**Background**
Growers carry granular fertilizer from the depot to spreaders working in the field. We need a fertilizer tender: a hopper body with an auger conveyor, bolted to a truck or flat trailer. A loader fills it from above. The spreader draws up beside it. We expect to sell 150 a year.

**Goals**
- Carry 21.8 t (24 US tons) at about 1 t/m³, with 23 m³ or more level full.
- Keep six lots apart and unload each alone.
- Unload at least 1 t a minute.
- Reach 3 m out from the body's side and over a rim 2.7 m above the vehicle's frame. The outlet must come down by 1 m for lower spreaders.
- Let one person set the flow by hand, with at most 200 N.
- Wash out after the season with hand tools, leaving the conveyor in place.
- Last 20,000 changes between road and working position.

**Constraints**
- Road width 2,590 mm. Height above the vehicle's frame 2.6 m, overall length 9 m.
- Empty mass 2,900 kg at most.
- No permanent set with the compartments filled in any order, or under braking at 0.6 g.
- It sits on a standard truck frame, 864 mm over its rails.
- The vehicle supplies 83 l/min of oil at up to 190 bar, with pump, tank and filter.
- Dealers add a walkway on the auger's side (M12 bolts in patterns of 64 × 280 mm) and a tarp on bows.
- Off the vehicle, the empty body stands by itself and can be craned.
- Fertilizer dust, rain and wash water reach everything.
- One person climbs to the rim from behind.
- Factory cost: 30,000 US dollars at most.
- The maker is a sheet-metal and welding shop. Its press brake takes 3.5 m and its plate rolls 2 m.

The designer's answer:

## What the load and the road ask

A payload of 21.8 t is 214 kN on thin sheet. Braking at 0.6 g adds 128 kN lengthwise. Any compartment may stand full beside an empty one, so the cross walls carry side pressure too. The conveyor must be more than 5 m long to reach the spreader, yet vanish within 2,590 mm on the road.

## Choices that fix the layout

| Question | Chosen | Alternative, and why it loses |
|---|---|---|
| Six lots | Three square bays of 2,438, each a pyramid hopper halved by a divider | Six pyramids need 24 hopper sheets instead of 12. The cost aim decides. |
| Outlets | 253 × 130 each | A slot along each 1.2 m compartment has 4.7 times the gate area, so about 680 N at the grip. |
| Stowing the auger | Upper length folds forward under the eave | A rigid 5.9 m auger stood upright breaks the 2.6 m height. |
| Two motors | In series, 83 / 0.22 = 377 rpm each | In parallel they turn at 189 rpm. The floor screw then sweeps 0.77 m³/min, under the 1 t asked. |
| Sheet | 2.5 mm with V ribs | About 66 m² of sheet at 4 mm adds 780 kg and breaks the mass limit. |
| Gate drive | Hand levers | Six cylinders and six more valve sections cost more and do nothing the hand cannot. |

## Box and legs

The walls stand 1,140 high over hoppers sloping 37 and 42 degrees. Level volume is about 26 m³. Inclined legs of 50 × 50 × 3 tube carry the hoppers' stringers. Shared evenly by 24 legs, 214 kN gives 9.8 kN each, or 18 MPa. Six diagonals take the braking: 128 / 6 / sin 43° = 31 kN each if they share it evenly, or 57 MPa.

The frame rails are 100 × 60 × 6 channels, 864 over their outsides, so they lie flush on the truck's frame. They open outward, and slotted plates bridge the open side for the tie-down bolts. Each rail is welded from two 3,243 lengths because of the brake's bed.

## Gates that one hand can draw

A 4 mm gate slides in a 5 mm guide between two flanges. A full 2 m head presses 19.6 kPa × 0.033 m² = 650 N on it. With a friction factor of 0.6 that needs about 390 N. The lever is 570 long and its arm 210, so the grip needs about 144 N before the friction washer's drag. The gate travels 137. A spring of about 1.35 kN holds the lever on its washer at any setting.

## Two screws and a turning corner

One floor screw runs under all six outlets and feeds a transfer box at the rear. The discharge screw starts there, 150 below the floor screw's axis.

Flights are 228 across in a 248 bore, so 10 clear. The floor screw has a pitch of 134 against 238 on the incline. It feeds 56 % of what the incline sweeps, so the incline has room for granules that slip back. It sweeps 4.1 litres a turn, or 1.55 m³/min.

The core is 114 × 2. The upper screw sags about 3 mm over its 4.9 m (5wL⁴/384EI at 0.087 N/mm), of the 10 available. The tube's own bending and the straightness of both use the same gap and have to be added up before release.

The transfer box turns about the floor screw's own axis on an acetal-lined slide ring, so tilting needs no joint in that screw. The tilt cylinder moves the incline between 35 and 21 degrees.

## Folding 5 m of tube

The hopper's slope leaves a free space under the eave. The upper auger, 4,983 long, swings 90 degrees into it about a 30 mm pin and rests in a cradle.

- **Lifting out:** the auger needs about 2.2 kNm, and a full tube 2.25 kNm more. On an arm of 123 that is 36 kN. The 89 mm cylinder gives 49.8 kN at 80 bar.
- **Holding:** the fold uses 193 of 203 stroke. About 5 is left at each end, so the cylinder presses the tube into its cradle and the joint flanges shut.
- **Working:** some 200 kg of auger at 2 m and 190 kg of fertilizer at 2.5 m bend the joint with 8 kNm. The 254 × 3 tube alone would see 54 MPa. A sleeve, a doubler and saddle ribs spread the hinge and cylinder loads round it.
- **Coupling the screws:** two pins on the upper screw straddle a bar on the lower. If they land on the bar, the upper screw yields up to 25 against four springs, which push it home at the first turn.

## Washing out

Each trough has a sliding door on two studs. Wing nuts would let a bare hand open it under a turning screw, so hexagon lock nuts hold it and it opens only with a spanner, like the bolted lids. The transfer box has a bolted lid and a sump door at the conveyor's lowest point. A hatch in the middle floor tube gives access to the floor screw's hanger bearing.

## Materials and processes at 150 a year

| Pieces | Material | Process and what it asks |
|---|---|---|
| Walls, hoppers, rails, troughs | 304 stainless | Laser and press brake; bend radius of one thickness or more |
| Gates, flanges, lugs, hangers, bearing plates | 304 | Laser; seal seats bored, hangers tapped, cylinder lug bent |
| Legs, ladder, screw cores | 304 tube | Saw and jig drill; plain cuts; only the top ladder's rails are bent |
| Middle floor tube, outlet tube | 304 | Openings cut flat, then rolled; both under 2 m |
| Long upper tube | 304 stock tube | Sawn to 4,645, too long for the rolls |
| Flights | 304 strip | Wound on edge; mean radius 1.5 strip widths |
| Hinge pin | 42CrMo4, zinc-plated | Turned and ground; threads only at its ends |
| Screw shafts and their bushings | 304 bar | Turned and cross-drilled; keyways milled |
| Swivel liners | Acetal | Cut from sheet |
| Stands, bumper | Painted S235 | They never hold fertilizer, so cheaper steel serves the cost aim |

Motors, cylinders, valve, bearings, seals, chain couplings, hanger bushes, cylinder pins and fasteners are bought.

## Order of assembly

1. Weld frame, side legs and lever mounts; pin in the stands.
2. Weld the floor housing, lay it in the frame, add the end legs, and bolt on gate guides and outlet flanges.
3. Weld the box, set it on the legs and flanges, and weld it where it lands.
4. Fit gates, levers and doors.
5. Slide the floor screw in from the rear.
6. Shim and clamp the transfer box; fit the lower screw and drives.
7. Fit the cylinders and cradle; hang the finished upper auger and pin it.
8. Add bumper, ladders, valve and hoses.

## Check against the brief

| Target | Verdict |
|---|---|
| 21.8 t without permanent set | **Missed** at the cross walls. One side full leaves an estimated set under 1 mm. Braking at 0.6 g leaves about 4 mm in the front wall and 9 mm in a divider. The rest is to be tested. |
| 23 m³; six lots | Met: about 26 m³; six gates |
| 1 t/min | To be tested; about 1.4 t estimated |
| Reach 3 m, rim 2.7 m, lower by 1 m | Met: 3.5 m, 3.1 m, 1.3 m |
| 200 N by hand | To be tested |
| Wash-out | To be tested; every opening needs only hand tools |
| 20,000 changes | To be tested. Estimates are 60,000 at the hinge saddle's weld and 44,000 at the sump opening's R25 corners. |
| Width, height, length | Met: 2,490, 2,335 and 8,140 mm |
| 2,900 kg | Met: about 2,570 kg |
| Truck frame, oil supply | Met for the frame, if it ends within 6.6 m of the body's front, and for the flow of 83 l/min. Pressure isn't shown: two motors at 95 bar take all 190, so the screws' torque and the valve and hose losses have to be worked out. |
| Flat trailer | **Missed**: the leg plates reach 15 mm below the rails and strike the deck |
| Walkway and tarp | Met for the hole patterns, 64 × 280 for M12. Whether the 2.5 mm wall carries a walkway with a person on it has to be worked out. |
| Standing and craning empty | To be tested |
| One person climbing | To be tested at 1,200 N on a rung |
| Dust, rain and wash water | To be tested; most pieces are 304, and lip seals guard the drives' bearings |
| Brake and rolls | Met: 3,243 mm at the brake, 1,878 mm at the rolls |
| 30,000 dollars | Not costed; parts and hours have to be priced before release. Hand gates, twelve hopper sheets and painted steel serve it. |

Trade-offs, and what must still change:
- Each cross wall has a single rib, to save mass and work. A second rib must be added, and the depth of both worked out so that no set remains.
- The hopper valleys slope only 30 degrees and may need brushing out, with the motors stopped, as an open gate bares the screw. Emptying has to be tested; if fertilizer stays behind, the valleys must be steeper.
- The leg plates must end level with the rails' underside, so that the body sits on a flat deck, which must also end within 6.6 m of the body's front, ahead of the bumper mounts.
- Lifting a full tube yields the hinge plate and sump corners locally, so the operator must run the screws empty first. A jam can prevent that, so both must be strengthened to lift a full tube, and to take the cylinder's full 49.8 kN against a cradle latch left shut, without yielding; the sizes have to be worked out.
- The lower tube's mouth is open when folded, and no lid has an interlock. The motors must be stopped first. A bypass must lead the oil past both motors whenever the joint is open; its valve, and the trip that works it, have to be worked out.
- The valve stands on the side away from the auger, though in sight of the spout. The body hides anyone beside it as the auger folds in, so the valve must move to where the operator sees the whole swing from outside it; the place has to be worked out.
- The cradle is a plain shelf. On the road only weight and oil keep the auger there, so it needs a latch that locks the tube down; its form and strength have to be worked out.

To the buyer: the model that follows doesn't have these six changes yet: the ribs, the leg plates, the strengthened hinge plate and sump, the bypass, the valve's place and the latch. All six hold up its release, the ribs because your load target is missed, the leg plates because a flat trailer can't take the body, and the other four because someone could be hurt.

design.py (build123d, millimetres) builds the pieces and their assembly, and ends with product, the parts list, where each made piece names the folder of its shop programs. Part 1 of 3:

FILE: design.py
"""Fertilizer tender body, 24 tons: six compartments, a floor auger and a folding, tilting side auger. The front is at x = 0."""
from functools import cache
from math import acos, atan2, cos, degrees, dist, hypot, radians, sin, sqrt, tan, tau

from build123d import *


# Box. Walls are placed by their middle planes.
BAY, BAYS, TOP, EAVE, SHEET = 2438, 3, 2840, 1700, 2.5  # each bay is square
LENGTH, HALF = BAYS * BAY, BAY / 2
INNER = HALF - SHEET / 2
RIM, RIM_LIP, CAP, CAP_LIP = 95, 45, 36, 20
RIB_HALF, RIB_DEEP, SIDE_RIB, WALL_RIB, DIVIDER_RIB = 34, 28, 428, 350, 500  # V ribs, measured down from the rim
CATWALK_Z, CATWALK_GAP, LAMP_IN, LAMP_Z = (2040, 2320), 64, 130, (1760, 1786)
BOW_X, TARP_Y = (305, 915), (455, 565, 905, 1100)  # holes for the tarp's bows and end caps
LAP, GUSSET, GUSSET_LAP = 40, 135, 60
PAD_Z, PAD_W, PAD_H = 2705, 90, 125
HANDLE_Y, HANDLE_Z, HANDLE_W, HANDLE_OUT, HANDLE_BAR, HANDLE_T = -755, 2240, 230, 56, 16, 6
OUTLET_X, OUTLET_Y, OUTLET_Z, BRIDGE = 270, 65, 844, 34  # half sizes of a bay's outlet
FUNNEL = INNER - SHEET
SIDE_SLOPE, END_SLOPE = (atan2(EAVE - OUTLET_Z, FUNNEL - run) for run in (OUTLET_Y, OUTLET_X))

# Frame. Sections are (width, height, wall); the rails are channels, open outward.
RAIL, BRACE, STRUT, POST, SOCKET, RUNG = (60, 100, 6), (60, 100, 4), (50, 50, 3), (60, 60, 5), (70, 70, 4.5), (25, 25, 3)
TRUCK_FRAME, RAIL_TOP, RAIL_FRONT = 864, 610, 480  # the rails lie flush on a standard 34 inch truck frame
RAIL_Y = (TRUCK_FRAME - RAIL[0]) / 2
RAIL_IN, RAIL_OUT, RAIL_FOOT = RAIL_Y - RAIL[0] / 2, RAIL_Y + RAIL[0] / 2, RAIL_TOP - RAIL[1]
CHANNEL_H, CHANNEL_W, CHANNEL_T, NOSE_X, STRINGER_T, TAB_T = 75, 50, 4, 45, 5, 6
LEG_X, LEG_LEAN, LEG_TOP, END_LEG_X, END_LEG_TOP = 420, 24, 1260, 530, 1190
LEG_L, END_LEG_L = ((top - RAIL_TOP) / cos(radians(LEG_LEAN)) for top in (LEG_TOP, END_LEG_TOP))
DIAGONAL, DIAGONAL_FOOT = 43, 55  # braces in the plane of the legs take the braking load
DIAGONAL_L, DIAGONAL_BEVEL = LEG_L / cos(radians(DIAGONAL)), degrees(atan2(tan(radians(LEG_LEAN)), cos(radians(DIAGONAL))))
STAND_X, STAND_Y, STAND_TOP, STAND_PIN_Z, FOOT_T = 720, RAIL_IN - SOCKET[0] / 2, 740, 690, 6

# Gates and levers
FLANGE_T, GUIDE_T, GATE_T, GATE_LAP, GATE_PLAY = 5, 5, 4, 8, 0.5
GATE_Z = OUTLET_Z - 2 - FLANGE_T - GUIDE_T
GATE_IN, GATE_OUT = BRIDGE / 2 - GATE_LAP, OUTLET_X + 10
OUTLET_BOLTS = [(x, y) for x in (-312, 312) for y in (-115, 115)]
MOUNT_TOP, PIVOT_Y, BAR_Y = 1010, -620, -870
LEVER_X, LEVER_REACH, LEVER_RISE, LEVER_W, LEVER_T, GRIP = 237, 570, 150, 40, 12, 105
ARM, SWING, PIN = 210, 38, 12
LAST_LEVER = -31  # the rearmost lever is set forward, clear of the folded auger; its arm is welded on at that angle
LEVER_BAR, LEVER_SHAFT, LEVER_FLATS, LEVER_THREAD, WASHER_T = 30, 25, 18, 16, 3
LEVER_Z, ARM_Z = MOUNT_TOP + WASHER_T, GATE_Z - LEVER_T - 3
ARM_X, ARM_Y = ARM * cos(radians(SWING / 2)), ARM * sin(radians(SWING / 2))
LEVER_SPRING = dict(wire=7.5, outer=46, active_coils=9, free_length=156, fitted_length=MOUNT_TOP - STRUT[1] - ARM_Z - LEVER_T)

# Augers
TUBE, TUBE_T, AXIS_Z = 254, 3, 695
BORE, HEAVY_T = TUBE - 2 * TUBE_T, 6
HEAVY = BORE + 2 * HEAVY_T  # the tube that carries the unfolded auger
TROUGH, TROUGH_END_T, TROUGH_FRONT_T = 275, 5, 12  # half length
DOOR_X, DOOR_HOLE, DOOR_TRAVEL, DOOR_STUDS = -155, 110, 130, (50, 95)
CORE, CORE_T, FLIGHT, FLIGHT_T = 114, 2, 228, 3  # the core keeps the upper screw's whirling speed at 1.5 times its 375 rpm
FLOOR_FLIGHT, INCLINE_FLIGHT = (134, 9), (238, 4)  # pitch and turns of a section; the floor screw feeds 56 % of what the incline sweeps
FLOOR_SECTIONS, FLIGHT_START = (3, 2), 3  # two lengths of floor screw with a hanger bearing between them
SHAFT, MOTOR_SHAFT, BUSHING, CROSS_BOLT, CROSS_HOLE = 30, 25, 50, 10, 10.2
KEY_W, KEY_H, KEY_L, MOTOR_KEY_L, KEY_DEEP = 8, 7, 45, 32, 4  # DIN 6885 A
AUGER_X, INCLINE, DROP, JOINT_Z, SKEW = 7178, 35, 150, 920, 1  # the lower screw passes DROP under the floor screw
BOX, BOX_T, PAD, PAD_T, LUG_T, NECK = 170, 5, 176, 18, 12, 50  # transfer box
SLIDE, SLIDE_T, LINER, WEAR_T, SHIM_T, CLAMP_T, SWIVEL, SWIVEL_BOLTS = 310, 10, 322, 1.5, 2, 10, 396, 358
CLAMP_Z = SHIM_T + SLIDE_T
PLATE_T, FIT = 10, 0.4  # FIT: the play of a pin or bar in a laser-cut hole
BOX_OUT = BORE / 2 + BOX_T
MOUNT_X = AUGER_X - BOX_OUT - LUG_T - NECK - SLIDE_T - WEAR_T  # rear face of the pivot mount
RAIL_REAR = MOUNT_X - PLATE_T
FLANGE, SLEEVE, SLEEVE_T, UPPER_L, SPOUT_BACK, SPOUT_DROP, TIP_T = 300, 240, 6, 4983, 164, 175, 8
SLEEVE_OUT = TUBE / 2 + 0.2 + SLEEVE_T  # the sleeve is drawn shut on the tube before its seam is welded
HINGE_X, HINGE_Z, HINGE_Y, HINGE_T, HINGE_ROD, HINGE_THREAD, PIVOT_TUBE = -200, 120, 100, 18, 30, 24, 50
BUSH_OUT, BUSH_L, BUSH_FLANGE, BUSH_T, HINGE_WASHER = 34, 26, 42, 2, (50, 25, 10)  # ISO 3547 flanged bush and DIN 7349 washer
DOG_GAP, DOG_R, DOG_PIN, FLOAT = 6, 55, 20, 25
HANGER_Z, HANGER_T, HANGER_BUSH, CAP_BOLT_X, CAP_T = DOG_GAP + PLATE_T + FLOAT, 20, (44, 56, 30), 40, 12  # bush: seat, flanges, length
PIPE_GAP, TIP_GAP, COUPLING = HANGER_Z + HANGER_BUSH[2] + 4, FLOAT + 10, HANGER_BUSH[2] + 8
LID_T, LID_BOLT, BOX_HATCH, HATCH_CORNER, BOX_LID_BOLTS = 3, 6, (170, 250), 25, (196, 220)
FLOOR_HATCH, SUMP_HOLE, SUMP_Z = 180, (140, 60), 6 - BOX  # the sump's hole: length and degrees round
HATCH_LID, SUMP_DOOR = (TUBE / 2, 240, 110), (BOX_OUT, 160, 100)  # the wall's radius, length and degrees round
OVAL_BOLTS, SQUARE_BOLTS, BEARING_T, BEARING_H, RING_Z, WALL_HOLE = 117, 83, 14, 40, 2, 45  # UCFL206 and UCF206
SEAL_OUT, SEAL_W = 52, 7  # DIN 3760 lip seals keep the fertilizer off the oval bearings
COVER_T, COLLAR, COLLAR_OUT, COLLAR_IN, TAIL_WASHER_T = 3, 45, 38, 30.2, 4  # each screw's thrust passes through a collar to a bearing's inner ring
FLOOR_PIPE, REAR_PIPE = (n * FLOOR_FLIGHT[0] * FLOOR_FLIGHT[1] + 2 * FLIGHT_START for n in FLOOR_SECTIONS)
FLOOR_START, LOWER_START = (wall - PAD_T - RING_Z + COLLAR for wall in (HALF - TROUGH - TROUGH_FRONT_T, -BOX - BOX_T))
FLOOR_HANGER_X = FLOOR_START + FLOOR_PIPE + COUPLING / 2
LOWER_PIPE, UPPER_PIPE = JOINT_Z - PIPE_GAP - LOWER_START, UPPER_L - TIP_GAP - PIPE_GAP
FRONT_BOLTS, COVER_BOLTS = (208, 104), (166, 96)
SET_SCREW, SET_SCREW_Z, GUARD_BOLT_Z = 6, 33, (55, 125)
TIP_SPRING = dict(wire=2.5, outer=22, active_coils=9, free_length=68, fitted_length=60)
COVER_H = BEARING_T + TIP_SPRING["fitted_length"] + COVER_T
TEETH, CHAIN_PITCH, SPROCKET_Z, SPROCKET_L, SPROCKET_GAP = 24, 15.875, 44, 46, 9.4  # No. 50 duplex coupling
BRACKET_W, BRACKET_H, BRACKET_T = 148, 155, 6
MOTOR_PILOT, MOTOR_BOLTS, MOTOR_Z = 82.55, 106.4, BRACKET_H  # SAE A two-bolt flange
CYLINDER_PIN, FORK, FORK_GAP, FORK_EYE = 25.4, 62, 27, 64  # farm cylinders with 1 inch pins
FOLD_CYLINDER, TILT_CYLINDER = (89, 38, 514, 203), (63.5, 28.6, 362, 101.6)  # bore, rod, closed length, stroke
FOLD_STROKE, TILT_STROKE = FOLD_CYLINDER[3], TILT_CYLINDER[3]
# The fold leaves stroke in hand at both ends, so that the cylinder presses the flanges shut and holds the tube down in its cradle.
FOLD_CRANK, FOLD_LUG, TILT_EYE = (-285, 8), (-240, 719), (446, -225)  # pins, from the joint and from the floor screw
LUG_KNEE, LUG_L, BOSS, BOSS_T = Vector(-172, HINGE_Y + LUG_T / 2), 400, 56, 6
DOUBLER_L, DOUBLER_ARC, LUG_RIB_H, LUG_RIB_ARC = 875, 140, 45, 130  # they spread the load of the lug round the thin tube
EAR_RIB_R, EAR_RIB_OFF, EAR_RIB_ARC = 140, 50, 160  # the crescent's outer edge is off the tube's centre
DOUBLER_Z, DOUBLER_T, DOUBLER_OUT = PLATE_T + SLEEVE, SLEEVE_T, SLEEVE_OUT  # the doubler is butt-welded to the sleeve
CRADLE_X, CRADLE_W, CRADLE_BOLT_Y, CRADLE_BOLT_Z, CRADLE_TOP = 3712, 100, (-1090, -980), 1150, 1380

# Rear end
BUMPER_X, BUMPER_Z, BUMPER_H, BUMPER_HALF, BRACE_X, MOUNT_FRONT = 7670, 530, 100, 1085, 7125, 6660
BUMPER_BOLT_Y, BUMPER_HOLE_Y = (575, 715), (900, 1045)
LADDER_FOOT, LADDER_W, LADDER_LEAN, LADDER_OFF = (8036, -965, 20), 340, 20, 76
TOP_LADDER_Y, TOP_LADDER_Z, TOP_LADDER_H, TOP_LADDER_OFF, GRAB = -830, 1740, 880, 190, 120  # 176 of toe room; the rails bend in as handles
STANDOFF_Z, LONG_STANDOFF_Z, STANDOFF_HOLE = (1765, 2723), 1840, 32
RUNG_PITCH, LADDER_SPLIT, LADDER_PIVOT, LADDER_GAP = 305, 800, 30, 2
VALVE_X, VALVE_Y, VALVE_Z, VALVE_BOLTS = 7490, 660, 800, 250  # passenger side, behind the box, in sight of the spout

LOW = (Align.CENTER, Align.CENTER, Align.MIN)
HIGH = (Align.CENTER, Align.CENTER, Align.MAX)
CUT = Mode.SUBTRACT


# ---------------------------------------------------------------- stock shapes
def bend_radius(t):
    return t * (1 if t < 3 else 1.25 if t < 6 else 1.5)


def bent(points, t, length, plane=Plane.YZ, radius=None):
    """Sheet folded along this middle line, centred on the plane."""
    with BuildPart() as strip:
        with BuildSketch(plane):
            with BuildLine():
                FilletPolyline(points, radius=(radius or bend_radius(t)) + t / 2)
            trace(line_width=t)
        extrude(amount=length / 2, both=True)
    return strip.part


def plate(corners, t, holes=()):
    """A flat plate on z = 0. Corners are (x, y) or (x, y, radius); holes are (x, y, d)."""
    with BuildPart() as part:
        with BuildSketch() as outline:
            Polygon(*[c[:2] for c in corners], align=None)
            for x, y, radius in (c for c in corners if len(c) == 3):
                fillet(outline.vertices().sort_by_distance((x, y, 0))[0], radius)
            for x, y, d in holes:
                with Locations((x, y)):
                    Circle(d / 2, mode=CUT)
        extrude(amount=t, dir=(0, 0, 1))
    return part.part


def oblong(x0, x1, y0, y1, radius=5):
    return [(x0, y0, radius), (x1, y0, radius), (x1, y1, radius), (x0, y1, radius)]


def grid(dx, dy, d):
    return [(x * dx / 2, y * dy / 2, d) for x in (-1, 1) for y in (-1, 1)]


def circle_of(diameter, count, d):
    return [(diameter / 2 * cos(a), diameter / 2 * sin(a), d) for a in (radians(360 / count * (i + 0.5)) for i in range(count))]


def ring(outer, inner, length, holes=()):
    """Round bar, tube or disc along z."""
    with BuildPart() as part:
        with BuildSketch():
            Circle(outer / 2)
            for x, y, d in [(0, 0, inner)] * bool(inner) + list(holes):
                with Locations((x, y)):
                    Circle(d / 2, mode=CUT)
        extrude(amount=length)
    return part.part


def tube_section(w, h, wall):
    with BuildSketch() as section:
        RectangleRounded(w, h, 1.5 * wall)
        RectangleRounded(w - 2 * wall, h - 2 * wall, 0.5 * wall, mode=CUT)
    return section.sketch


def sawn(section, length, start=0, end=0, mitre=0):
    """Box tube along z; start and end turn the cuts about x, and the mitre turns both about y."""
    with BuildPart() as tube:
        extrude(Pos(0, 0, -section[1]) * tube_section(*section), length + 2 * section[1])
        for z, bevel, keep in ((0, start, Keep.TOP), (length, end, Keep.BOTTOM)):
            split(bisect_by=Plane((0, 0, z), z_dir=(-tan(radians(mitre)), -tan(radians(bevel)), 1)), keep=keep)
    return tube.part


def seat(point, way):
    """A place at the point, with z along the way."""
    return Location(Plane(point, z_dir=way))


def drilled(piece, d, way, points, depth=400):
    """The piece with holes through these points."""
    with BuildPart() as part:
        add(piece)
        with Locations([seat(p, way) for p in points]):
            Cylinder(d / 2, depth, mode=CUT)
    return part.part


def slotted(piece, length, width, places, depth=30):
    with BuildPart() as part:
        add(piece)
        with BuildSketch(*places):
            SlotOverall(length, width)
        extrude(amount=depth / 2, both=True, mode=CUT)
    return part.part


X, Y, Z = (1, 0, 0), (0, 1, 0), (0, 0, 1)


def curved(radius, length, arc, t):
    """Plate rolled about z to this inside radius, from the x axis round."""
    with BuildPart() as part:
        with BuildSketch(Plane.XZ):
            with Locations((radius + t / 2, length / 2)):
                Rectangle(t, length)
        revolve(axis=Axis.Z, revolution_arc=arc)
    return part.part


LID_PLAY, LID_EDGE, LID_END = 0.1, 6, 20  # the bolts stand LID_EDGE degrees in from the sides


def lid_bolts(radius, length, arc):
    """Places on the wall under a curved lid, with z pointing out."""
    return [Rot(0, 0, a) * seat((radius, 0, z), X) for a in (LID_EDGE, arc - LID_EDGE) for z in (LID_END, length - LID_END)]


def bolt_holes(piece, d, places):
    with BuildPart() as part:
        add(piece)
        with Locations(places):
            Cylinder(d / 2, 4 * LID_T, mode=CUT)
    return part.part


def curved_lid(radius, length, arc):
    return bolt_holes(curved(radius + LID_PLAY, length, arc, LID_T), LID_BOLT + 1, lid_bolts(radius, length, arc))


# ---------------------------------------------------------------- box
def rib(depth):
    return [(0, TOP - depth - RIB_HALF), (RIB_DEEP, TOP - depth), (0, TOP - depth + RIB_HALF)]


def side_panel(bolts=(), lamps=()):
    top = TOP - SHEET / 2
    panel = bent([(0, EAVE), *rib(SIDE_RIB), (0, top), (RIM, top), (RIM, TOP - RIM_LIP)], SHEET, 2 * INNER)
    bows = [(s * x + dx, RIM, TOP - 22) for s in (-1, 1) for x in BOW_X for dx in (-22, 22)]
    panel = drilled(panel, 9, Y, bows + [(x, 0, z) for x in lamps for z in LAMP_Z], 10)
    return drilled(panel, 13.5, Y, [(x, 0, z) for x in bolts for z in CATWALK_Z], 10) if bolts else panel


SEAM_BOLT = HALF - CATWALK_GAP / 2
CATWALK_X = [(-SEAM_BOLT, CATWALK_GAP - SEAM_BOLT, SEAM_BOLT), (-SEAM_BOLT, SEAM_BOLT), (-SEAM_BOLT, SEAM_BOLT - CATWALK_GAP, SEAM_BOLT)]


def make_front_panel():
    return side_panel(CATWALK_X[0], [LAMP_IN - HALF])


def make_middle_panel():
    return side_panel(CATWALK_X[1])


def make_rear_panel():
    return side_panel(CATWALK_X[2], [HALF - LAMP_IN])


def make_far_panel():
    return side_panel()


def cross_wall(foot, rib_depth):
    """The cap passes over the side rims; its lip stops short of them."""
    cap = TOP + 1.5 * SHEET
    with BuildPart() as wall:
        add(bent([(0, foot), *rib(rib_depth), (0, cap), (CAP, cap), (CAP, cap - CAP_LIP)], SHEET, 2 * INNER, Plane.XZ))
        with Locations([(CAP, s * INNER, cap) for s in (-1, 1)]):
            Box(5 * SHEET, 2 * (RIM + 10), 3 * CAP_LIP, mode=CUT)
    return wall.part


def make_bay_wall():
    return cross_wall(EAVE, WALL_RIB)


def make_end_wall():
    return drilled(make_bay_wall(), 9, X, [(0, y, TOP - 30) for y in (0, *TARP_Y, *(-y for y in TARP_Y))], 10)


def make_divider():
    foot = GATE_Z + GUIDE_T + FLANGE_T
    with BuildPart() as divider:
        add(cross_wall(foot, DIVIDER_RIB))
        with BuildSketch(Plane.YZ):
            Polygon((OUTLET_Y, foot), (HALF, foot), (HALF, EAVE + LAP + 1), (FUNNEL, EAVE + LAP + 1), (FUNNEL, EAVE + 4),
                    (FUNNEL - 4, EAVE - 4 * tan(SIDE_SLOPE)), (OUTLET_Y, OUTLET_Z), align=None)  # the hopper side and its lap
            Polygon(*[(INNER - 0.5 - y, z) for y, z in rib(SIDE_RIB)], (HALF, TOP - SIDE_RIB + RIB_HALF), (HALF, TOP - SIDE_RIB - RIB_HALF), align=None)
            with Locations((INNER, TOP)):
                Rectangle(2 * (RIM + 1), 2 * (RIM_LIP + 1))  # the rim
            mirror(about=Plane.YZ)
        extrude(amount=2 * SHEET, both=True, mode=CUT)
    return divider.part


def hopper_sheet(run, slope, outlet_half):
    """Its upper face lies on z = 0, rising along y from the outlet; the lap stands up inside the wall."""
    slant, fold = (FUNNEL - run) / cos(slope), radians(90) - slope
    knee, lap = slant + SHEET / 2 * tan(fold / 2), LAP + SHEET / 2 * tan(fold / 2)
    wide = 2 * FUNNEL - outlet_half
    with BuildPart() as sheet:
        add(bent([(0, -SHEET / 2), (knee, -SHEET / 2), (knee + lap * cos(fold), lap * sin(fold) - SHEET / 2)], SHEET, 2 * FUNNEL - 10))
        with BuildSketch():
            Polygon((-outlet_half, 0), (outlet_half, 0), (wide, 2 * slant), (-wide, 2 * slant), align=None)
        extrude(amount=2 * LAP, both=True, mode=Mode.INTERSECT)
    return sheet.part


def make_hopper_side():
    return hopper_sheet(OUTLET_Y, SIDE_SLOPE, OUTLET_X)


def make_hopper_end():
    return hopper_sheet(OUTLET_X, END_SLOPE, OUTLET_Y)


GUSSET_PLANE = Plane((FUNNEL, FUNNEL, EAVE + GUSSET), (1, -1, 0), (-1, -1, 1))  # its underside, in a corner of the bay


def make_left_gusset():
    corner, valley = Vector(FUNNEL, FUNNEL, EAVE), Vector(OUTLET_X - FUNNEL, OUTLET_Y - FUNNEL, OUTLET_Z - EAVE)
    tips = [Vector(0, 0, GUSSET), Vector(-GUSSET, 0, 0), valley * (GUSSET / valley.dot(Vector(-1, -1, 1))), Vector(0, -GUSSET, 0)]
    top, side, low, end = (GUSSET_PLANE.to_local_coords(corner + tip) for tip in tips)
    with BuildPart() as gusset:
        add(plate([(p.X, p.Y, 6) for p in (top, side, low, end)], SHEET))
        for a, b, slope in ((side, low, SIDE_SLOPE), (low, end, END_SLOPE)):  # laps that lie on the hopper sheets
            fold = acos((sin(slope) + cos(slope)) / sqrt(3))
            knee = SHEET / 2 * tan(fold / 2)
            with Locations(Plane((a + b) / 2, a - b, Z)):
                Box(GUSSET_LAP + 2 * SHEET, 12, 3 * SHEET, mode=CUT)
                add(bent([(-6, SHEET / 2), (-knee, SHEET / 2), (16 * cos(fold) - knee, 16 * sin(fold) + SHEET / 2)], SHEET, GUSSET_LAP))
    return gusset.part


def make_right_gusset():
    return mirror(make_left_gusset(), Plane.XZ)


def stringer(run, slope, z, out, length, t=STRINGER_T):
    """An angle that closes a triangle with the hopper sheet and seats the legs"""
    under = OUTLET_Z - SHEET / cos(slope) - run * tan(slope)
    return bent([((z + t - under) / tan(slope), z + t / 2), (out - t / 2, z + t / 2), (out - t / 2, under + (out - t) * tan(slope))], t, length)


def leg_y(z):
    return RAIL_Y + (z - RAIL_TOP) * tan(radians(LEG_LEAN))


def make_side_stringer():
    return stringer(OUTLET_Y, SIDE_SLOPE, LEG_TOP, round(leg_y(LEG_TOP)) + 36, 1440)


def make_end_stringer():
    return stringer(OUTLET_X, END_SLOPE, END_LEG_TOP, HALF - END_LEG_X + 33, 1040)

def make_corner_pad():
    with BuildPart() as pad:
        add(bent([(-SHEET, PAD_W), (-SHEET, -SHEET), (55, -SHEET)], SHEET, PAD_H, Plane.XY))
        with Locations([(0, -PAD_W + 8, s * PAD_H / 2) for s in (-1, 1)]):
            Box(2 * PAD_W, 2 * PAD_W, PAD_H - 65, mode=CUT)
    return pad.part


def make_lifting_eye():
    return slotted(plate([(-50, 0), (50, 0), (50, 85, 22), (-50, 85, 22)], TAB_T), 60, 32, [Pos(0, 45)])

def make_handle():
    """Its flange lies on the wall, y = 0; the loop slants down and out."""
    y = HANDLE_T / 2
    with BuildPart() as handle:
        add(bent([(y, 58), (y, 0), (y + HANDLE_OUT, -HANDLE_OUT)], HANDLE_T, HANDLE_W))
        fillet(handle.edges().filter_by(lambda e: e.length < HANDLE_T + 1).group_by(Axis.Y)[-1], 20)
        with BuildSketch(Plane((0, y, 0), X, (0, 1, 1))):
            with Locations((0, HANDLE_OUT / sqrt(2))):
                RectangleRounded(HANDLE_W - 2 * HANDLE_BAR, HANDLE_OUT * sqrt(2) - 2 * HANDLE_BAR, 8)
        extrude(amount=HANDLE_T, both=True, mode=CUT)
    return drilled(handle.part, 11, Y, [(x, y, 36) for x in (-52, 52)])


# ---------------------------------------------------------------- frame and stands
RAIL_L = (RAIL_REAR - RAIL_FRONT) / 2  # each rail is butt-welded from two lengths, for the brake's bed


def channel(length, high=CHANNEL_H, wide=CHANNEL_W, t=CHANNEL_T):
    """Along x, its back on y = 0 and its flanges toward +y."""
    back, z = t / 2, (high - t) / 2
    return bent([(wide, z), (back, z), (back, -z), (wide, -z)], t, length)


def make_rail():
    return channel(RAIL_L, RAIL[1], RAIL[0], RAIL[2])


def make_cross_tube():
    return sawn(STRUT, 2 * RAIL_IN)


def make_nose_channel():
    with BuildPart() as nose:
        add(slotted(channel(2 * RAIL_OUT), 40, 14, [Pos(x, 28, CHANNEL_H / 2) for x in (-185, 185)]))
        fillet(nose.edges().filter_by(Axis.Z).group_by(Axis.Y)[-1].filter_by(lambda e: abs(e.center().X) > RAIL_IN), 25)
    return nose.part


def make_nose_rail():
    return channel(RAIL_FRONT - NOSE_X)


def make_cross_channel():
    return channel(2 * RAIL_IN)


def make_tank_tab():
    return slotted(plate(oblong(-35, 35, 0, 210, 10), TAB_T), 40, 14, [Pos(0, 155) * Rot(0, 0, 90)])


def make_tank_bracket():
    return plate([(0, 0), (50, 0), (50, -45, 8), (290, -45, 8), (290, 45, 8), (200, 45), (200, 90, 8), (0, 90)], TAB_T)


def make_leg():
    return sawn(STRUT, LEG_L, -LEG_LEAN, -LEG_LEAN)


def make_end_leg():
    return sawn(STRUT, END_LEG_L, -LEG_LEAN, -LEG_LEAN)


def make_diagonal():
    return sawn(STRUT, DIAGONAL_L, DIAGONAL_BEVEL, DIAGONAL_BEVEL, DIAGONAL)


def make_knee():
    inside, floor = STRUT[1] / 2 / cos(radians(LEG_LEAN)), RAIL_FOOT + STRUT[1]
    return plate([(170, floor), (RAIL_IN, floor), (RAIL_IN, RAIL_TOP), (leg_y(RAIL_TOP) - inside, RAIL_TOP), (leg_y(900) - inside, 900),
                  (leg_y(900) - inside - 15, 900), (300, 660, 60), (170, floor + 25)], CHANNEL_T)


def make_leg_plate():
    """It bridges the rail's open side; the tie-down angles bolt through its slots."""
    return slotted(plate(oblong(-75, 75, -115, 0), TAB_T), 70, 14, [Pos(x, -55) * Rot(0, 0, 90) for x in (-45, 45)])


def make_socket():
    return drilled(sawn(SOCKET, STAND_TOP - RAIL_FOOT), 13, X, [(0, 0, STAND_PIN_Z - RAIL_FOOT)])


def make_stand():
    return drilled(sawn(POST, STAND_TOP - FOOT_T), 13, X, [(0, 0, STAND_PIN_Z - FOOT_T)])


def make_foot():
    z = FOOT_T / 2
    return bent([(-110, z + 12), (-70, z), (70, z), (110, z + 12)], FOOT_T, 110)


# ---------------------------------------------------------------- gates and levers
def flange(back):
    with BuildPart() as part:
        add(plate(oblong(-330, 330, -260, 140), FLANGE_T, [(x, y, 11) for x, y in OUTLET_BOLTS]))
        with BuildSketch(Pos(0, (back - OUTLET_Y) / 2)):
            with GridLocations(OUTLET_X + BRIDGE / 2, 0, 2, 1):
                RectangleRounded(OUTLET_X - BRIDGE / 2, OUTLET_Y + back, 4)
        extrude(amount=FLANGE_T, mode=CUT)
    return part.part


def make_outlet_flange():  # bolted to the trough first; the hopper is welded on where it lands
    return flange(OUTLET_Y)


def make_trough_flange():  # open under the shut gate's edge, so that what the gate pushes ahead drops out
    return flange(OUTLET_Y + 2 * GATE_LAP)


def make_gate_guide():
    with BuildPart() as guide:
        add(plate(oblong(-330, 330, -260, 140), GUIDE_T, [(x, y, 11) for x, y in OUTLET_BOLTS]))
        with Locations([(s * (GATE_IN + GATE_OUT) / 2, OUTLET_Y + GATE_LAP, 0) for s in (-1, 1)]):
            Box(GATE_OUT - GATE_IN + 2 * GATE_PLAY, 400, 3 * GUIDE_T, align=(Align.CENTER, Align.MAX, Align.CENTER), mode=CUT)
    return guide.part


def make_gate():
    back, slot_y = OUTLET_Y + GATE_LAP, PIVOT_Y + ARM_Y
    blank = plate([(GATE_IN, back, 3), (GATE_IN, slot_y - 25, 8), (70, slot_y - 25, 8), (70, -280, 30), (GATE_OUT, -180, 8), (GATE_OUT, back, 3)], GATE_T)
    return slotted(blank, ARM - ARM_X + PIN + 4, PIN + 0.6, [Pos(LEVER_X - (ARM + ARM_X) / 2, slot_y)])


MOUNT_Z = MOUNT_TOP - STRUT[1] / 2
MOUNT_ROOT = leg_y(MOUNT_Z) + STRUT[1] / 2 / cos(radians(LEG_LEAN))
MOUNT_ARM_L, BAR_HALF = -BAR_Y + STRUT[0] / 2 - MOUNT_ROOT, LEG_X - STRUT[0] / 2


def make_mount_arm():
    return sawn(STRUT, MOUNT_ARM_L, LEG_LEAN)


def make_mount_bar():
    return sawn(STRUT, 2 * BAR_HALF)


def make_mount_plate():
    return slotted(plate(oblong(-470, 470, -80, 0), CHANNEL_T, [(s * 450, -62, 11) for s in (-1, 1)]), 130, 11, [Pos(-320, -25)])


def make_pivot_bar():
    return drilled(make_mount_bar(), LEVER_SHAFT, Y, [(0, 0, BAR_HALF + s * LEVER_X) for s in (-1, 1)])


def make_lever():
    with BuildPart() as lever:
        add(bent([(28, LEVER_T / 2), (-LEVER_REACH, LEVER_T / 2), (-LEVER_REACH, LEVER_RISE)], LEVER_T, LEVER_W))
        with BuildSketch():
            Circle((LEVER_JOURNAL + FIT) / 2)
            Rectangle(LEVER_FLATS + FIT, LEVER_W, mode=Mode.INTERSECT)
        extrude(amount=LEVER_T, mode=CUT)
    return lever.part


LEVER_JOURNAL, LEVER_SEAT, LEVER_END = LEVER_SHAFT - 0.2, LEVER_Z - ARM_Z, LEVER_Z - ARM_Z + LEVER_T + 36  # the nut starts with the spring still free
LEVER_SHOULDER, LEVER_NECK, LEVER_RELIEF = MOUNT_TOP - STRUT[1] - ARM_Z - 0.8, LEVER_SEAT + LEVER_T - 0.5, (13, 4)


def make_lever_shaft():  # hard-drawn bar, greased in its holes
    r, thread, root, relief = LEVER_JOURNAL / 2, LEVER_THREAD / 2, LEVER_RELIEF[0] / 2, LEVER_NECK + LEVER_RELIEF[1]
    with BuildPart() as shaft:
        with BuildSketch(Plane.XZ):
            Polygon((0, 0), (LEVER_BAR / 2, 0), (LEVER_BAR / 2, LEVER_SHOULDER), (r, LEVER_SHOULDER), (r, LEVER_NECK), (root, LEVER_NECK), (root, relief),
                    (thread, relief), (thread, LEVER_END - 1.5), (thread - 1.5, LEVER_END), (0, LEVER_END), align=None)
        revolve(axis=Axis.Z)
        with Locations([(s * (LEVER_FLATS + 10) / 2, 0, LEVER_SEAT) for s in (-1, 1)]):
            Box(10, LEVER_W, LEVER_T, align=LOW, mode=CUT)
    return shaft.part


def make_lever_arm():
    return plate([(-26, -25, 20), (ARM + 18, -17, 14), (ARM + 18, 17, 14), (-26, 25, 20)], LEVER_T, [(0, 0, LEVER_BAR + FIT), (ARM, 0, PIN + FIT)])


PIN_L = 25


def make_pin():
    return ring(PIN, 0, PIN_L)


def coil(spring):
    return ring(spring["outer"], spring["outer"] - 2 * spring["wire"], spring["fitted_length"])


def make_lever_spring():
    return coil(LEVER_SPRING)


def make_friction_washer():
    return ring(48, LEVER_JOURNAL + FIT, WASHER_T)


def make_grip():
    with BuildPart() as grip:
        Box(LEVER_W + 5, LEVER_T + 5, GRIP + 2.5, align=LOW)
        fillet(grip.edges().filter_by(lambda e: e.center().Z > 0), 3)
        Box(LEVER_W - 1, LEVER_T - 1, GRIP, align=LOW, mode=CUT)
    return grip.part


# ---------------------------------------------------------------- floor auger
TROUGH_TOP = GATE_Z - FLANGE_T - AXIS_Z


def make_trough():
    r = (BORE + TUBE_T) / 2
    flat = r * tan(radians(22.5))
    with BuildPart() as trough:
        add(bent([(-r, TROUGH_TOP), (-r, -flat), (-flat, -r), (flat, -r), (r, -flat), (r, TROUGH_TOP)], TUBE_T, 2 * TROUGH))
        with BuildSketch(Plane.XY.offset(-r)):
            with Locations((DOOR_X, 0)):
                RectangleRounded(DOOR_HOLE, 60, 15)
        extrude(amount=TUBE_T, both=True, mode=CUT)
    return trough.part


def trough_plate(t, holes):
    return plate([(-135, -135, 110), (135, -135, 110), (135, TROUGH_TOP), (-135, TROUGH_TOP)], t, holes)


def make_trough_end():
    return trough_plate(TROUGH_END_T, [(0, 0, BORE)])


def make_trough_front():
    return trough_plate(TROUGH_FRONT_T, [(0, 0, 90), *grid(*FRONT_BOLTS, 10)])


BEARING_HOLES = [(0, OVAL_BOLTS / 2, 14), (0, -OVAL_BOLTS / 2, 14)]
FRONT_TURN = 60
FRONT_HOLES = [(-y * sin(radians(FRONT_TURN)), y * cos(radians(FRONT_TURN)), d) for _, y, d in BEARING_HOLES]


def make_bearing_plate(bore=SEAL_OUT):
    return plate(oblong(-124, 124, -72, 72), PAD_T, [(0, 0, bore), *FRONT_HOLES, *grid(*FRONT_BOLTS, 11)])


def make_door():
    x0, x1, t = DOOR_X - DOOR_HOLE / 2 - 20, DOOR_STUDS[1] + 25, SHEET
    with BuildPart() as door:
        with Locations(((x0 + x1) / 2, 0, 0)):
            add(bent([(-45, -22), (-45, -t / 2), (45, -t / 2), (45, -22)], t, x1 - x0))
    return slotted(door.part, DOOR_STUDS[1] - DOOR_STUDS[0] + DOOR_TRAVEL + 8.8, 8.8, [Pos((sum(DOOR_STUDS) - DOOR_TRAVEL) / 2, 0)])


TROUGH_OUT = TROUGH + TROUGH_END_T
FLOOR_TUBE_L, REAR_TUBE_L = BAY - 2 * TROUGH_OUT, RAIL_REAR - (LENGTH - HALF + TROUGH_OUT)


def make_floor_tube():
    return ring(TUBE, BORE, FLOOR_TUBE_L)


FLOOR_HANGER_Z = FLOOR_HANGER_X - (BAY + HALF + TROUGH_OUT)
HATCH_PLACE = Pos(0, 0, FLOOR_HANGER_Z - HATCH_LID[1] / 2) * Rot(0, 0, 90 - HATCH_LID[2] / 2)
HATCH_BOLTS = [HATCH_PLACE * p for p in lid_bolts(*HATCH_LID)]


def opened_tube(length, d, z, side):
    """Rolled, so that its round opening toward +y or -y is cut in the flat."""
    with BuildPart() as core:
        Cylinder(BORE / 2, length, align=LOW)
        with Locations(seat((0, 0, z), (0, side, 0))):
            Cylinder(d / 2, TUBE, align=LOW, mode=CUT)
    with BuildPart() as tube:
        thicken(core.faces().sort_by(SortBy.AREA)[-1], TUBE_T)
    return tube.part


def make_middle_floor_tube():  # its hatch lies over the hanger and both cross bolts
    tube = drilled(opened_tube(FLOOR_TUBE_L, FLOOR_HATCH, FLOOR_HANGER_Z, 1), 11, X, [(0, 0, FLOOR_HANGER_Z)])
    return bolt_holes(tube, LID_BOLT, HATCH_BOLTS)


def make_hatch_lid():
    return curved_lid(*HATCH_LID)


def make_rear_floor_tube():
    return ring(TUBE, BORE, REAR_TUBE_L)


def core_pipe(length):
    return drilled(ring(CORE, CORE - 2 * CORE_T, length), CROSS_HOLE, X, [(0, 0, BUSHING / 2), (0, 0, length - BUSHING / 2)])


def make_floor_pipe():
    return core_pipe(FLOOR_PIPE)


def make_rear_floor_pipe():
    return core_pipe(REAR_PIPE)


def make_lower_pipe():
    return core_pipe(LOWER_PIPE)


def make_upper_pipe():
    return core_pipe(UPPER_PIPE)


FLIGHT_W, FLIGHT_R = (FLIGHT - CORE) / 2, (FLIGHT + CORE) / 4  # a radius of 1.5 widths, as tight as annealed 304 winds


def flight(pitch, turns):
    """A section of right-hand strip, wound on edge; the sections slide on, are pulled tight on the pipe and butt-welded."""
    with BuildPart() as half_turn:
        with BuildSketch(Plane.XZ):
            with Locations((FLIGHT_R, 0)):
                Rectangle(FLIGHT_W, FLIGHT_T / cos(atan2(pitch, tau * FLIGHT_R)))
        sweep(path=Edge.make_helix(pitch, pitch / 2, FLIGHT_R), is_frenet=True)
    with BuildPart() as strip:
        with Locations([Pos(0, 0, i * pitch / 2) * Rot(0, 0, 180 * i) for i in range(round(2 * turns))]):
            add(half_turn.part)
    return strip.part


def make_floor_flight():
    return flight(*FLOOR_FLIGHT)


def make_incline_flight():
    return flight(*INCLINE_FLIGHT)


BUSHING_OUT, BUSHING_IN, BUSHING_LEAD = CORE - 2 * CORE_T - 0.4, SHAFT + 0.1, 1.5


def make_bushing():
    with BuildPart() as bushing:
        add(ring(BUSHING_OUT, BUSHING_IN, BUSHING))
        chamfer(bushing.edges().filter_by(GeomType.CIRCLE).group_by(Axis.Z)[0].sort_by(SortBy.RADIUS)[-1], BUSHING_LEAD)
    return drilled(bushing.part, CROSS_HOLE, X, [(0, 0, BUSHING / 2)])


def stub(reach, keyed=False):
    """A shaft that stands so far out of the core pipe."""
    with BuildPart() as shaft:
        add(drilled(ring(SHAFT, 0, BUSHING + reach), CROSS_HOLE, X, [(0, 0, BUSHING / 2)]))
        if keyed:
            with BuildSketch(Plane((0, SHAFT / 2, BUSHING + reach - KEY_BACK), Z, Y)):
                SlotOverall(KEY_L, KEY_W)
            extrude(amount=-KEY_DEEP, mode=CUT)
    return shaft.part


KEY_BACK, SHAFT_END = KEY_L / 2 + 4, SPROCKET_Z + SPROCKET_L
FRONT_REACH, FLOOR_REACH = COLLAR + BEARING_H, AUGER_X + BOX_OUT + PAD_T + SHAFT_END - FLOOR_START - FLOOR_PIPE - COUPLING - REAR_PIPE
LOWER_REACH = LOWER_START + BOX + BOX_T + PAD_T + SHAFT_END
STUB_REACH, TAIL_REACH, TAIL_TAP = PIPE_GAP - DOG_GAP, TIP_GAP + TIP_T + BEARING_H + COLLAR, 24


def make_stub_shaft():
    return stub(STUB_REACH)


def make_front_shaft():
    return stub(FRONT_REACH)


def make_coupling_shaft():
    return drilled(stub(COUPLING + BUSHING), CROSS_HOLE, X, [(0, 0, COUPLING + 1.5 * BUSHING)])


def make_floor_shaft():
    return stub(FLOOR_REACH, True)


def make_lower_shaft():
    return stub(LOWER_REACH, True)


def tapped_blind(piece, d, depth, places):
    """Blind threads; each place has its z pointing out of the hole."""
    with BuildPart() as part:
        add(piece)
        with Locations(places):
            Cylinder(d / 2, depth, align=HIGH, mode=CUT)
            Cylinder(0.425 * d, depth + d / 2, align=HIGH, mode=CUT)
    return part.part


def make_tail_shaft():
    return tapped_blind(stub(TAIL_REACH), 10, TAIL_TAP, [Pos(0, 0, BUSHING + TAIL_REACH)])


# ---------------------------------------------------------------- swivel and transfer box
SWIVEL_HOLES = circle_of(SWIVEL_BOLTS, 8, 13)


def make_pivot_mount():
    r, foot, top = SWIVEL / 2 + 5, RAIL_FOOT - AXIS_Z, RAIL_TOP - AXIS_Z
    side = [(RAIL_IN - 10, -r - 40, 8), (RAIL_IN - 10, foot), (RAIL_OUT, foot), (RAIL_OUT, top + 10, 8), (r - 70, r, 40)]
    return plate(side + [(-c[0], *c[1:]) for c in reversed(side)], PLATE_T, [(0, 0, BORE), *SWIVEL_HOLES])


def make_spacer_ring():  # cut from the same plate as the slide plate
    return ring(SWIVEL, LINER + FIT, SLIDE_T, SWIVEL_HOLES)


def make_swivel_shim():  # its gauge is picked at assembly, for 0.3 to 0.8 of end play
    return ring(SWIVEL, LINER + FIT, SHIM_T, SWIVEL_HOLES)


def make_wear_ring():
    return ring(LINER, BORE, WEAR_T)


def make_swivel_liner():
    return ring(LINER, SLIDE + 2 * FIT, SLIDE_T)


def make_slide_plate():
    return ring(SLIDE, BORE, SLIDE_T)


def quadrant(t):
    with BuildPart() as clamp:
        add(ring(SWIVEL, HEAVY + 14, t, SWIVEL_HOLES))
        with Locations((1, 1, 0)):
            Box(SWIVEL, SWIVEL, t, align=Align.MIN, mode=Mode.INTERSECT)
    return clamp.part


def make_clamp_plate():
    return quadrant(CLAMP_T)


def make_clamp_pad():
    return quadrant(WEAR_T)


def make_neck():
    return ring(HEAVY, BORE, NECK)


def make_tilt_arm():
    (x, y), r = TILT_EYE, 160
    outline = [(-r, -r, 120), (r - 20, -r, 40), (r + 30, -90, 40), (x - 56, y + 31, 15), (x - 11, y - 44, 31), (x + 44, y - 11, 31), (x + 5, y + 130, 60), (r - 40, r, 60), (-r, r, 120)]
    return plate(outline, LUG_T, [(0, 0, BORE), (x, y, CYLINDER_PIN + FIT)])


def make_anchor():
    """It straddles the bumper mount, so that the cylinder pulls on the tube's side walls."""
    e, w, top = FORK_EYE / 2 + 3, (POST[0] + FIT) / 2, RAIL_FOOT - ANCHOR_Z
    side = [(w, top), (w, top - 50), (w + 20, top - 50, 5), (w + 20, top, 20), (e, e, 29)]
    return plate(side + [(-c[0], *c[1:]) for c in reversed(side)], LUG_T, [(0, 0, CYLINDER_PIN + FIT)])


def make_pin_boss():
    return ring(BOSS, CYLINDER_PIN + FIT, BOSS_T)


SUMP_PLACE = Pos(0, -DROP, SUMP_Z) * Rot(0, 0, -90 - SUMP_DOOR[2] / 2)
SUMP_BOLTS = [SUMP_PLACE * p for p in lid_bolts(*SUMP_DOOR)]

def make_box_shell():
    """In the lower auger's axes: z up the incline, x along the floor screw."""
    r = (BORE + BOX_T) / 2
    with BuildPart() as clean_out:
        add(curved(r - BOX_T, *SUMP_HOLE, 2 * BOX_T))
        fillet(clean_out.edges().filter_by(GeomType.LINE).group_by(SortBy.LENGTH)[0], HATCH_CORNER)
    with BuildPart() as shell:
        with BuildSketch():
            with BuildLine():
                Line((-r, BOX), (-r, -DROP))
                ThreePointArc((-r, -DROP), (0, -DROP - r), (r, -DROP))
                Line((r, -DROP), (r, BOX))
            trace(line_width=BOX_T)
        extrude(amount=BOX, both=True)
        with Locations(SUMP_PLACE * Pos(0, 0, (SUMP_DOOR[1] - SUMP_HOLE[0]) / 2) * Rot(0, 0, (SUMP_DOOR[2] - SUMP_HOLE[1]) / 2)):
            add(clean_out.part, mode=CUT)
    return bolt_holes(drilled(drilled(shell.part, BORE, X, [(-r, 0, 0)], 10), WALL_HOLE, X, [(r, 0, 0)], 10), LID_BOLT, SUMP_BOLTS)

def make_sump_door():  # at the conveyor's lowest point; it has no gasket, so that water drains
    return curved_lid(*SUMP_DOOR)


def box_plate(d, t):
    r = BOX_OUT + 5
    return plate([(-r, BOX + BOX_T), (-r, -DROP - r, r - 1), (r, -DROP - r, r - 1), (r, BOX + BOX_T)], t, [(0, -DROP, d)])


def make_box_head():
    return box_plate(BORE, LUG_T)


def make_box_foot():
    return box_plate(WALL_HOLE, BOX_T)


def make_box_cover():
    with BuildPart() as cover:
        add(plate(oblong(-BOX_OUT, BOX_OUT, -BOX, BOX, 3), BOX_T, grid(*BOX_LID_BOLTS, LID_BOLT)))
        with BuildSketch():
            RectangleRounded(*BOX_HATCH, HATCH_CORNER)
        extrude(amount=BOX_T, mode=CUT)
    return cover.part


def make_box_lid():
    x, y = (side / 2 + 25 for side in BOX_HATCH)
    return plate(oblong(-x, x, -y, y, 12), LID_T, grid(*BOX_LID_BOLTS, LID_BOLT + 1))


def make_motor_plate(bore=SEAL_OUT):
    return plate(oblong(-PAD / 2, PAD / 2, -BRACKET_W / 2, BRACKET_W / 2), PAD_T, [(0, 0, bore), *BEARING_HOLES])


MOTOR_HOLES = [(0, s * MOTOR_BOLTS / 2, BRACKET_H) for s in (-1, 1)]


def make_motor_bracket():
    x, z = (BRACKET_W + BRACKET_T) / 2, BRACKET_H - BRACKET_T / 2
    bracket = drilled(bent([(-x, 0), (-x, z), (x, z), (x, 0)], BRACKET_T, BRACKET_W, Plane.XZ), MOTOR_PILOT + FIT, Z, [(0, 0, z)])
    return drilled(drilled(bracket, 13, Z, MOTOR_HOLES), 6, X, [(x, 0, z) for z in GUARD_BOLT_Z], 20)


def make_motor_guard():
    x, y = BRACKET_W / 2 + BRACKET_T + SHEET / 2, BRACKET_W / 2 + 5
    with BuildPart() as guard:
        with Locations((0, 0, BRACKET_H / 2)):
            add(bent([(-x, -y), (x, -y), (x, y), (-x, y)], SHEET, BRACKET_H - 10, Plane.XY))
    return drilled(guard.part, 7, X, [(x, 0, z) for z in GUARD_BOLT_Z], 20)


# ---------------------------------------------------------------- discharge auger; z runs from the joint toward the spout
HANGER_MID, LOWER_TUBE_Z = HANGER_Z + HANGER_BUSH[2] / 2, BOX + LUG_T
HANGER_TAP, HANGER_FOOT, CAP_GAP, SPOUT_HOLE = 30, 22, 0.5, 230


def make_lower_tube():
    return drilled(ring(HEAVY, BORE, JOINT_Z - PLATE_T - LOWER_TUBE_Z), 11, X, [(0, 0, JOINT_Z - HANGER_MID - LOWER_TUBE_Z)])


UPPER_TUBE_L = UPPER_L - PLATE_T - 2 * SPOUT_BACK


def make_upper_tube():
    return drilled(ring(TUBE, BORE, UPPER_TUBE_L), 11, X, [(0, 0, HANGER_MID - PLATE_T)])


def make_outlet_tube():  # butt-welded to the stock tube, which is too long for the mill, and ground flush
    return opened_tube(2 * SPOUT_BACK, SPOUT_HOLE, SPOUT_BACK, -1)


def make_sleeve():
    return drilled(ring(2 * SLEEVE_OUT, 2 * (SLEEVE_OUT - SLEEVE_T), SLEEVE), 11, X, [(0, 0, HANGER_MID - PLATE_T)])


def make_spout():
    """A branch along z, saddled onto the tube, whose axis is the x axis."""
    with BuildPart() as core:
        Cylinder(BORE / 2, SPOUT_DROP, align=LOW)
        Cylinder(TUBE / 2, 2 * TUBE, rotation=(0, 90, 0), mode=CUT)
    with BuildPart() as spout:
        thicken(core.faces().filter_by(GeomType.CYLINDER).filter_by(lambda f: f.radius < TUBE / 2), TUBE_T)
    return spout.part


def make_tube_flange():
    r = FLANGE / 2
    return plate([(-r, -r, 110), (r, -r, 110), (r, r, 30), (-r, r, 30)], PLATE_T, [(0, 0, BORE)])


def on_tube(radius, y):
    return -sqrt(radius ** 2 - y ** 2)


def make_hinge_plate():
    """A round relief under the flange keeps the weld's end away from the neck."""
    root, (qx, qz), e, r, relief = on_tube(HEAVY / 2, HINGE_Y), FOLD_CRANK, FORK_EYE / 2 + 3, 45, 18
    neck, land, floor = HINGE_X + r, HINGE_X + r + 2 * relief + 2, -PLATE_T - relief - 1
    outline = [(root, -300), (root, -PLATE_T), (land, -PLATE_T), (land, floor, relief), (neck, floor, relief), (neck, HINGE_Z + r, r - 1), (HINGE_X - r, HINGE_Z + r, r - 5),
               (HINGE_X - r - 6, qz + e - 3, 16), (qx - e, qz + e, e - 1), (qx - e, qz - e, 30), (root - 50, -300, 10)]
    return plate(outline, HINGE_T, [(HINGE_X, HINGE_Z, HINGE_ROD + FIT), (qx, qz, CYLINDER_PIN + FIT)])


EAR_Y, EAR_END = HINGE_Y - LUG_T - 6, SLEEVE - LUG_T  # the ears butt on the flange and on a saddle rib


def make_hinge_ear():
    root = on_tube(SLEEVE_OUT, EAR_Y)
    outline = [(root, PLATE_T), (root, EAR_END), (root - LUG_RIB_H, EAR_END), (HINGE_X - 46, HINGE_Z + 32, 30), (HINGE_X - 46, HINGE_Z - 32, 30), (root - 25, PLATE_T)]
    return plate(outline, LUG_T, [(HINGE_X, HINGE_Z, PIVOT_TUBE + FIT)])


PIVOT_TUBE_L = 2 * (HINGE_Y - BUSH_T) - 1


def make_pivot_tube():
    return drilled(ring(PIVOT_TUBE, BUSH_OUT, PIVOT_TUBE_L), 6, Y, [(0, PIVOT_TUBE / 2, PIVOT_TUBE_L / 2)], PIVOT_TUBE / 2)


HINGE_OUT = HINGE_Y + HINGE_T
HINGE_JOURNAL, HINGE_SHOULDER, HINGE_END, HINGE_RELIEF, HINGE_LEAD = HINGE_ROD - 0.05, HINGE_OUT - 0.2, HINGE_OUT + 44, (19.5, 5), 2


def make_hinge_rod():
    """A ground pin, threaded only at its ends; its shoulders keep the nuts from pinching the hinge."""
    r, thread, root, relief = HINGE_JOURNAL / 2, HINGE_THREAD / 2, HINGE_RELIEF[0] / 2, HINGE_SHOULDER + HINGE_RELIEF[1]
    half = [(r, HINGE_SHOULDER - HINGE_LEAD), (r - 0.7, HINGE_SHOULDER), (root, HINGE_SHOULDER), (root, relief), (thread, relief),
            (thread, HINGE_END - HINGE_LEAD), (thread - HINGE_LEAD, HINGE_END), (0, HINGE_END)]
    with BuildPart() as pin:
        with BuildSketch(Plane.XZ):
            Polygon(*[(x, -z) for x, z in reversed(half)], *half, align=None)
        revolve(axis=Axis.Z)
    return pin.part


LUG_Z, LUG_ANGLE = FOLD_LUG[1] - FORK_EYE / 2 - 3, degrees(atan2(LUG_KNEE.Y, LUG_KNEE.X))


def make_cylinder_lug():
    """Cranked, so that its root stands square on the doubler."""
    (x, z), e = FOLD_LUG, FORK_EYE / 2 + 3
    outline = [(0, z - e), (0, z - e + LUG_L), (LUG_KNEE.X - 12, z - e + LUG_L, 10), (x - e, z + e, 30), (x - e, z - e, e - 1)]
    with BuildPart() as lug:
        add(bent([(x - e, LUG_KNEE.Y), LUG_KNEE, LUG_KNEE.normalized() * DOUBLER_OUT], LUG_T, 4 * z, Plane.XY))
        add(plate(outline, TUBE, [(x, z, CYLINDER_PIN + FIT)]).moved(Pos(0, TUBE, 0) * Rot(90, 0, 0)), mode=Mode.INTERSECT)
    return lug.part


def make_doubler():
    return curved(DOUBLER_OUT - DOUBLER_T, DOUBLER_L, DOUBLER_ARC, DOUBLER_T)


def make_lug_rib():
    """A saddle across each end of the lug, which keeps the tube round."""
    with BuildPart() as saddle:
        add(curved(DOUBLER_OUT, LUG_T, LUG_RIB_ARC, LUG_RIB_H))
        fillet(saddle.edges().filter_by(Axis.Z).sort_by_distance((0, 0, 0))[-2:], 30)
    return saddle.part


def make_ear_rib():
    """A crescent across the hinge ears; its tips run out on the sleeve, so that their welds last."""
    with BuildPart() as crescent:
        with BuildSketch():
            with Locations((EAR_RIB_OFF, 0)):
                Circle(EAR_RIB_R)
            Circle(SLEEVE_OUT, mode=CUT)
            split(bisect_by=Plane.YZ.offset(SLEEVE_OUT * cos(radians(EAR_RIB_ARC / 2))))
        extrude(amount=LUG_T)
    return crescent.part


def make_hanger():
    """A plummer block across the tube; its ends are dressed to the bore when it is fitted."""
    with BuildPart() as bar:
        with BuildSketch():
            Rectangle(TUBE, 2 * CAP_T)
            Rectangle(2 * CAP_BOLT_X + 52, HANGER_FOOT, align=(Align.CENTER, Align.MAX))
            Circle(HANGER_BUSH[0] / 2 + 14)
            Rectangle(2 * CAP_BOLT_X + 28, TUBE, align=(Align.CENTER, Align.MIN), mode=CUT)  # room for the cap
            Circle(BORE / 2 - 0.2, mode=Mode.INTERSECT)
            Circle(HANGER_BUSH[0] / 2, mode=CUT)
        extrude(amount=HANGER_T / 2, both=True)
    tapped = drilled(bar.part, 8, Y, [(s * CAP_BOLT_X, 0, 0) for s in (-1, 1)])
    return tapped_blind(tapped, 10, HANGER_TAP, [seat((s * BORE / 2, 0, 0), (s, 0, 0)) for s in (-1, 1)])


def make_hanger_cap():
    with BuildPart() as cap:
        with BuildSketch():
            Rectangle(2 * CAP_BOLT_X + 24, 2 * CAP_T)
            Circle(HANGER_BUSH[0] / 2 + 10)
            Circle(HANGER_BUSH[0] / 2, mode=CUT)
            split(bisect_by=Plane((0, CAP_GAP, 0), z_dir=Y))
        extrude(amount=HANGER_T / 2, both=True)
    return drilled(cap.part, 9, Y, [(s * CAP_BOLT_X, 0, 0) for s in (-1, 1)])


def make_drive_bar():
    return plate(oblong(-DOG_R - 17, DOG_R + 17, -26, 26, 12), PLATE_T, [(0, 0, SHAFT + FIT)])


DOG_L = PLATE_T + 2 * DOG_GAP + 12


def make_dog_pin():
    return ring(DOG_PIN, 0, DOG_L)


TIP_HOLES = grid(SQUARE_BOLTS, SQUARE_BOLTS, 10 + FIT) + grid(*COVER_BOLTS, 11)


def make_tip_plate():
    return ring(TUBE, WALL_HOLE, TIP_T, TIP_HOLES)


def make_bearing_cover():
    x, z, brim = 62, COVER_H - COVER_T / 2, COVER_BOLTS[0] / 2 + 15
    hat = bent([(-brim, COVER_T / 2), (-x, COVER_T / 2), (-x, z), (x, z), (x, COVER_T / 2), (brim, COVER_T / 2)], COVER_T, 130, Plane.XZ)
    return drilled(drilled(hat, 11, Z, [(x, y, 0) for x, y, _ in TIP_HOLES]), 54, Z, [(0, 0, 0)])

def make_tip_spring():
    return coil(TIP_SPRING)
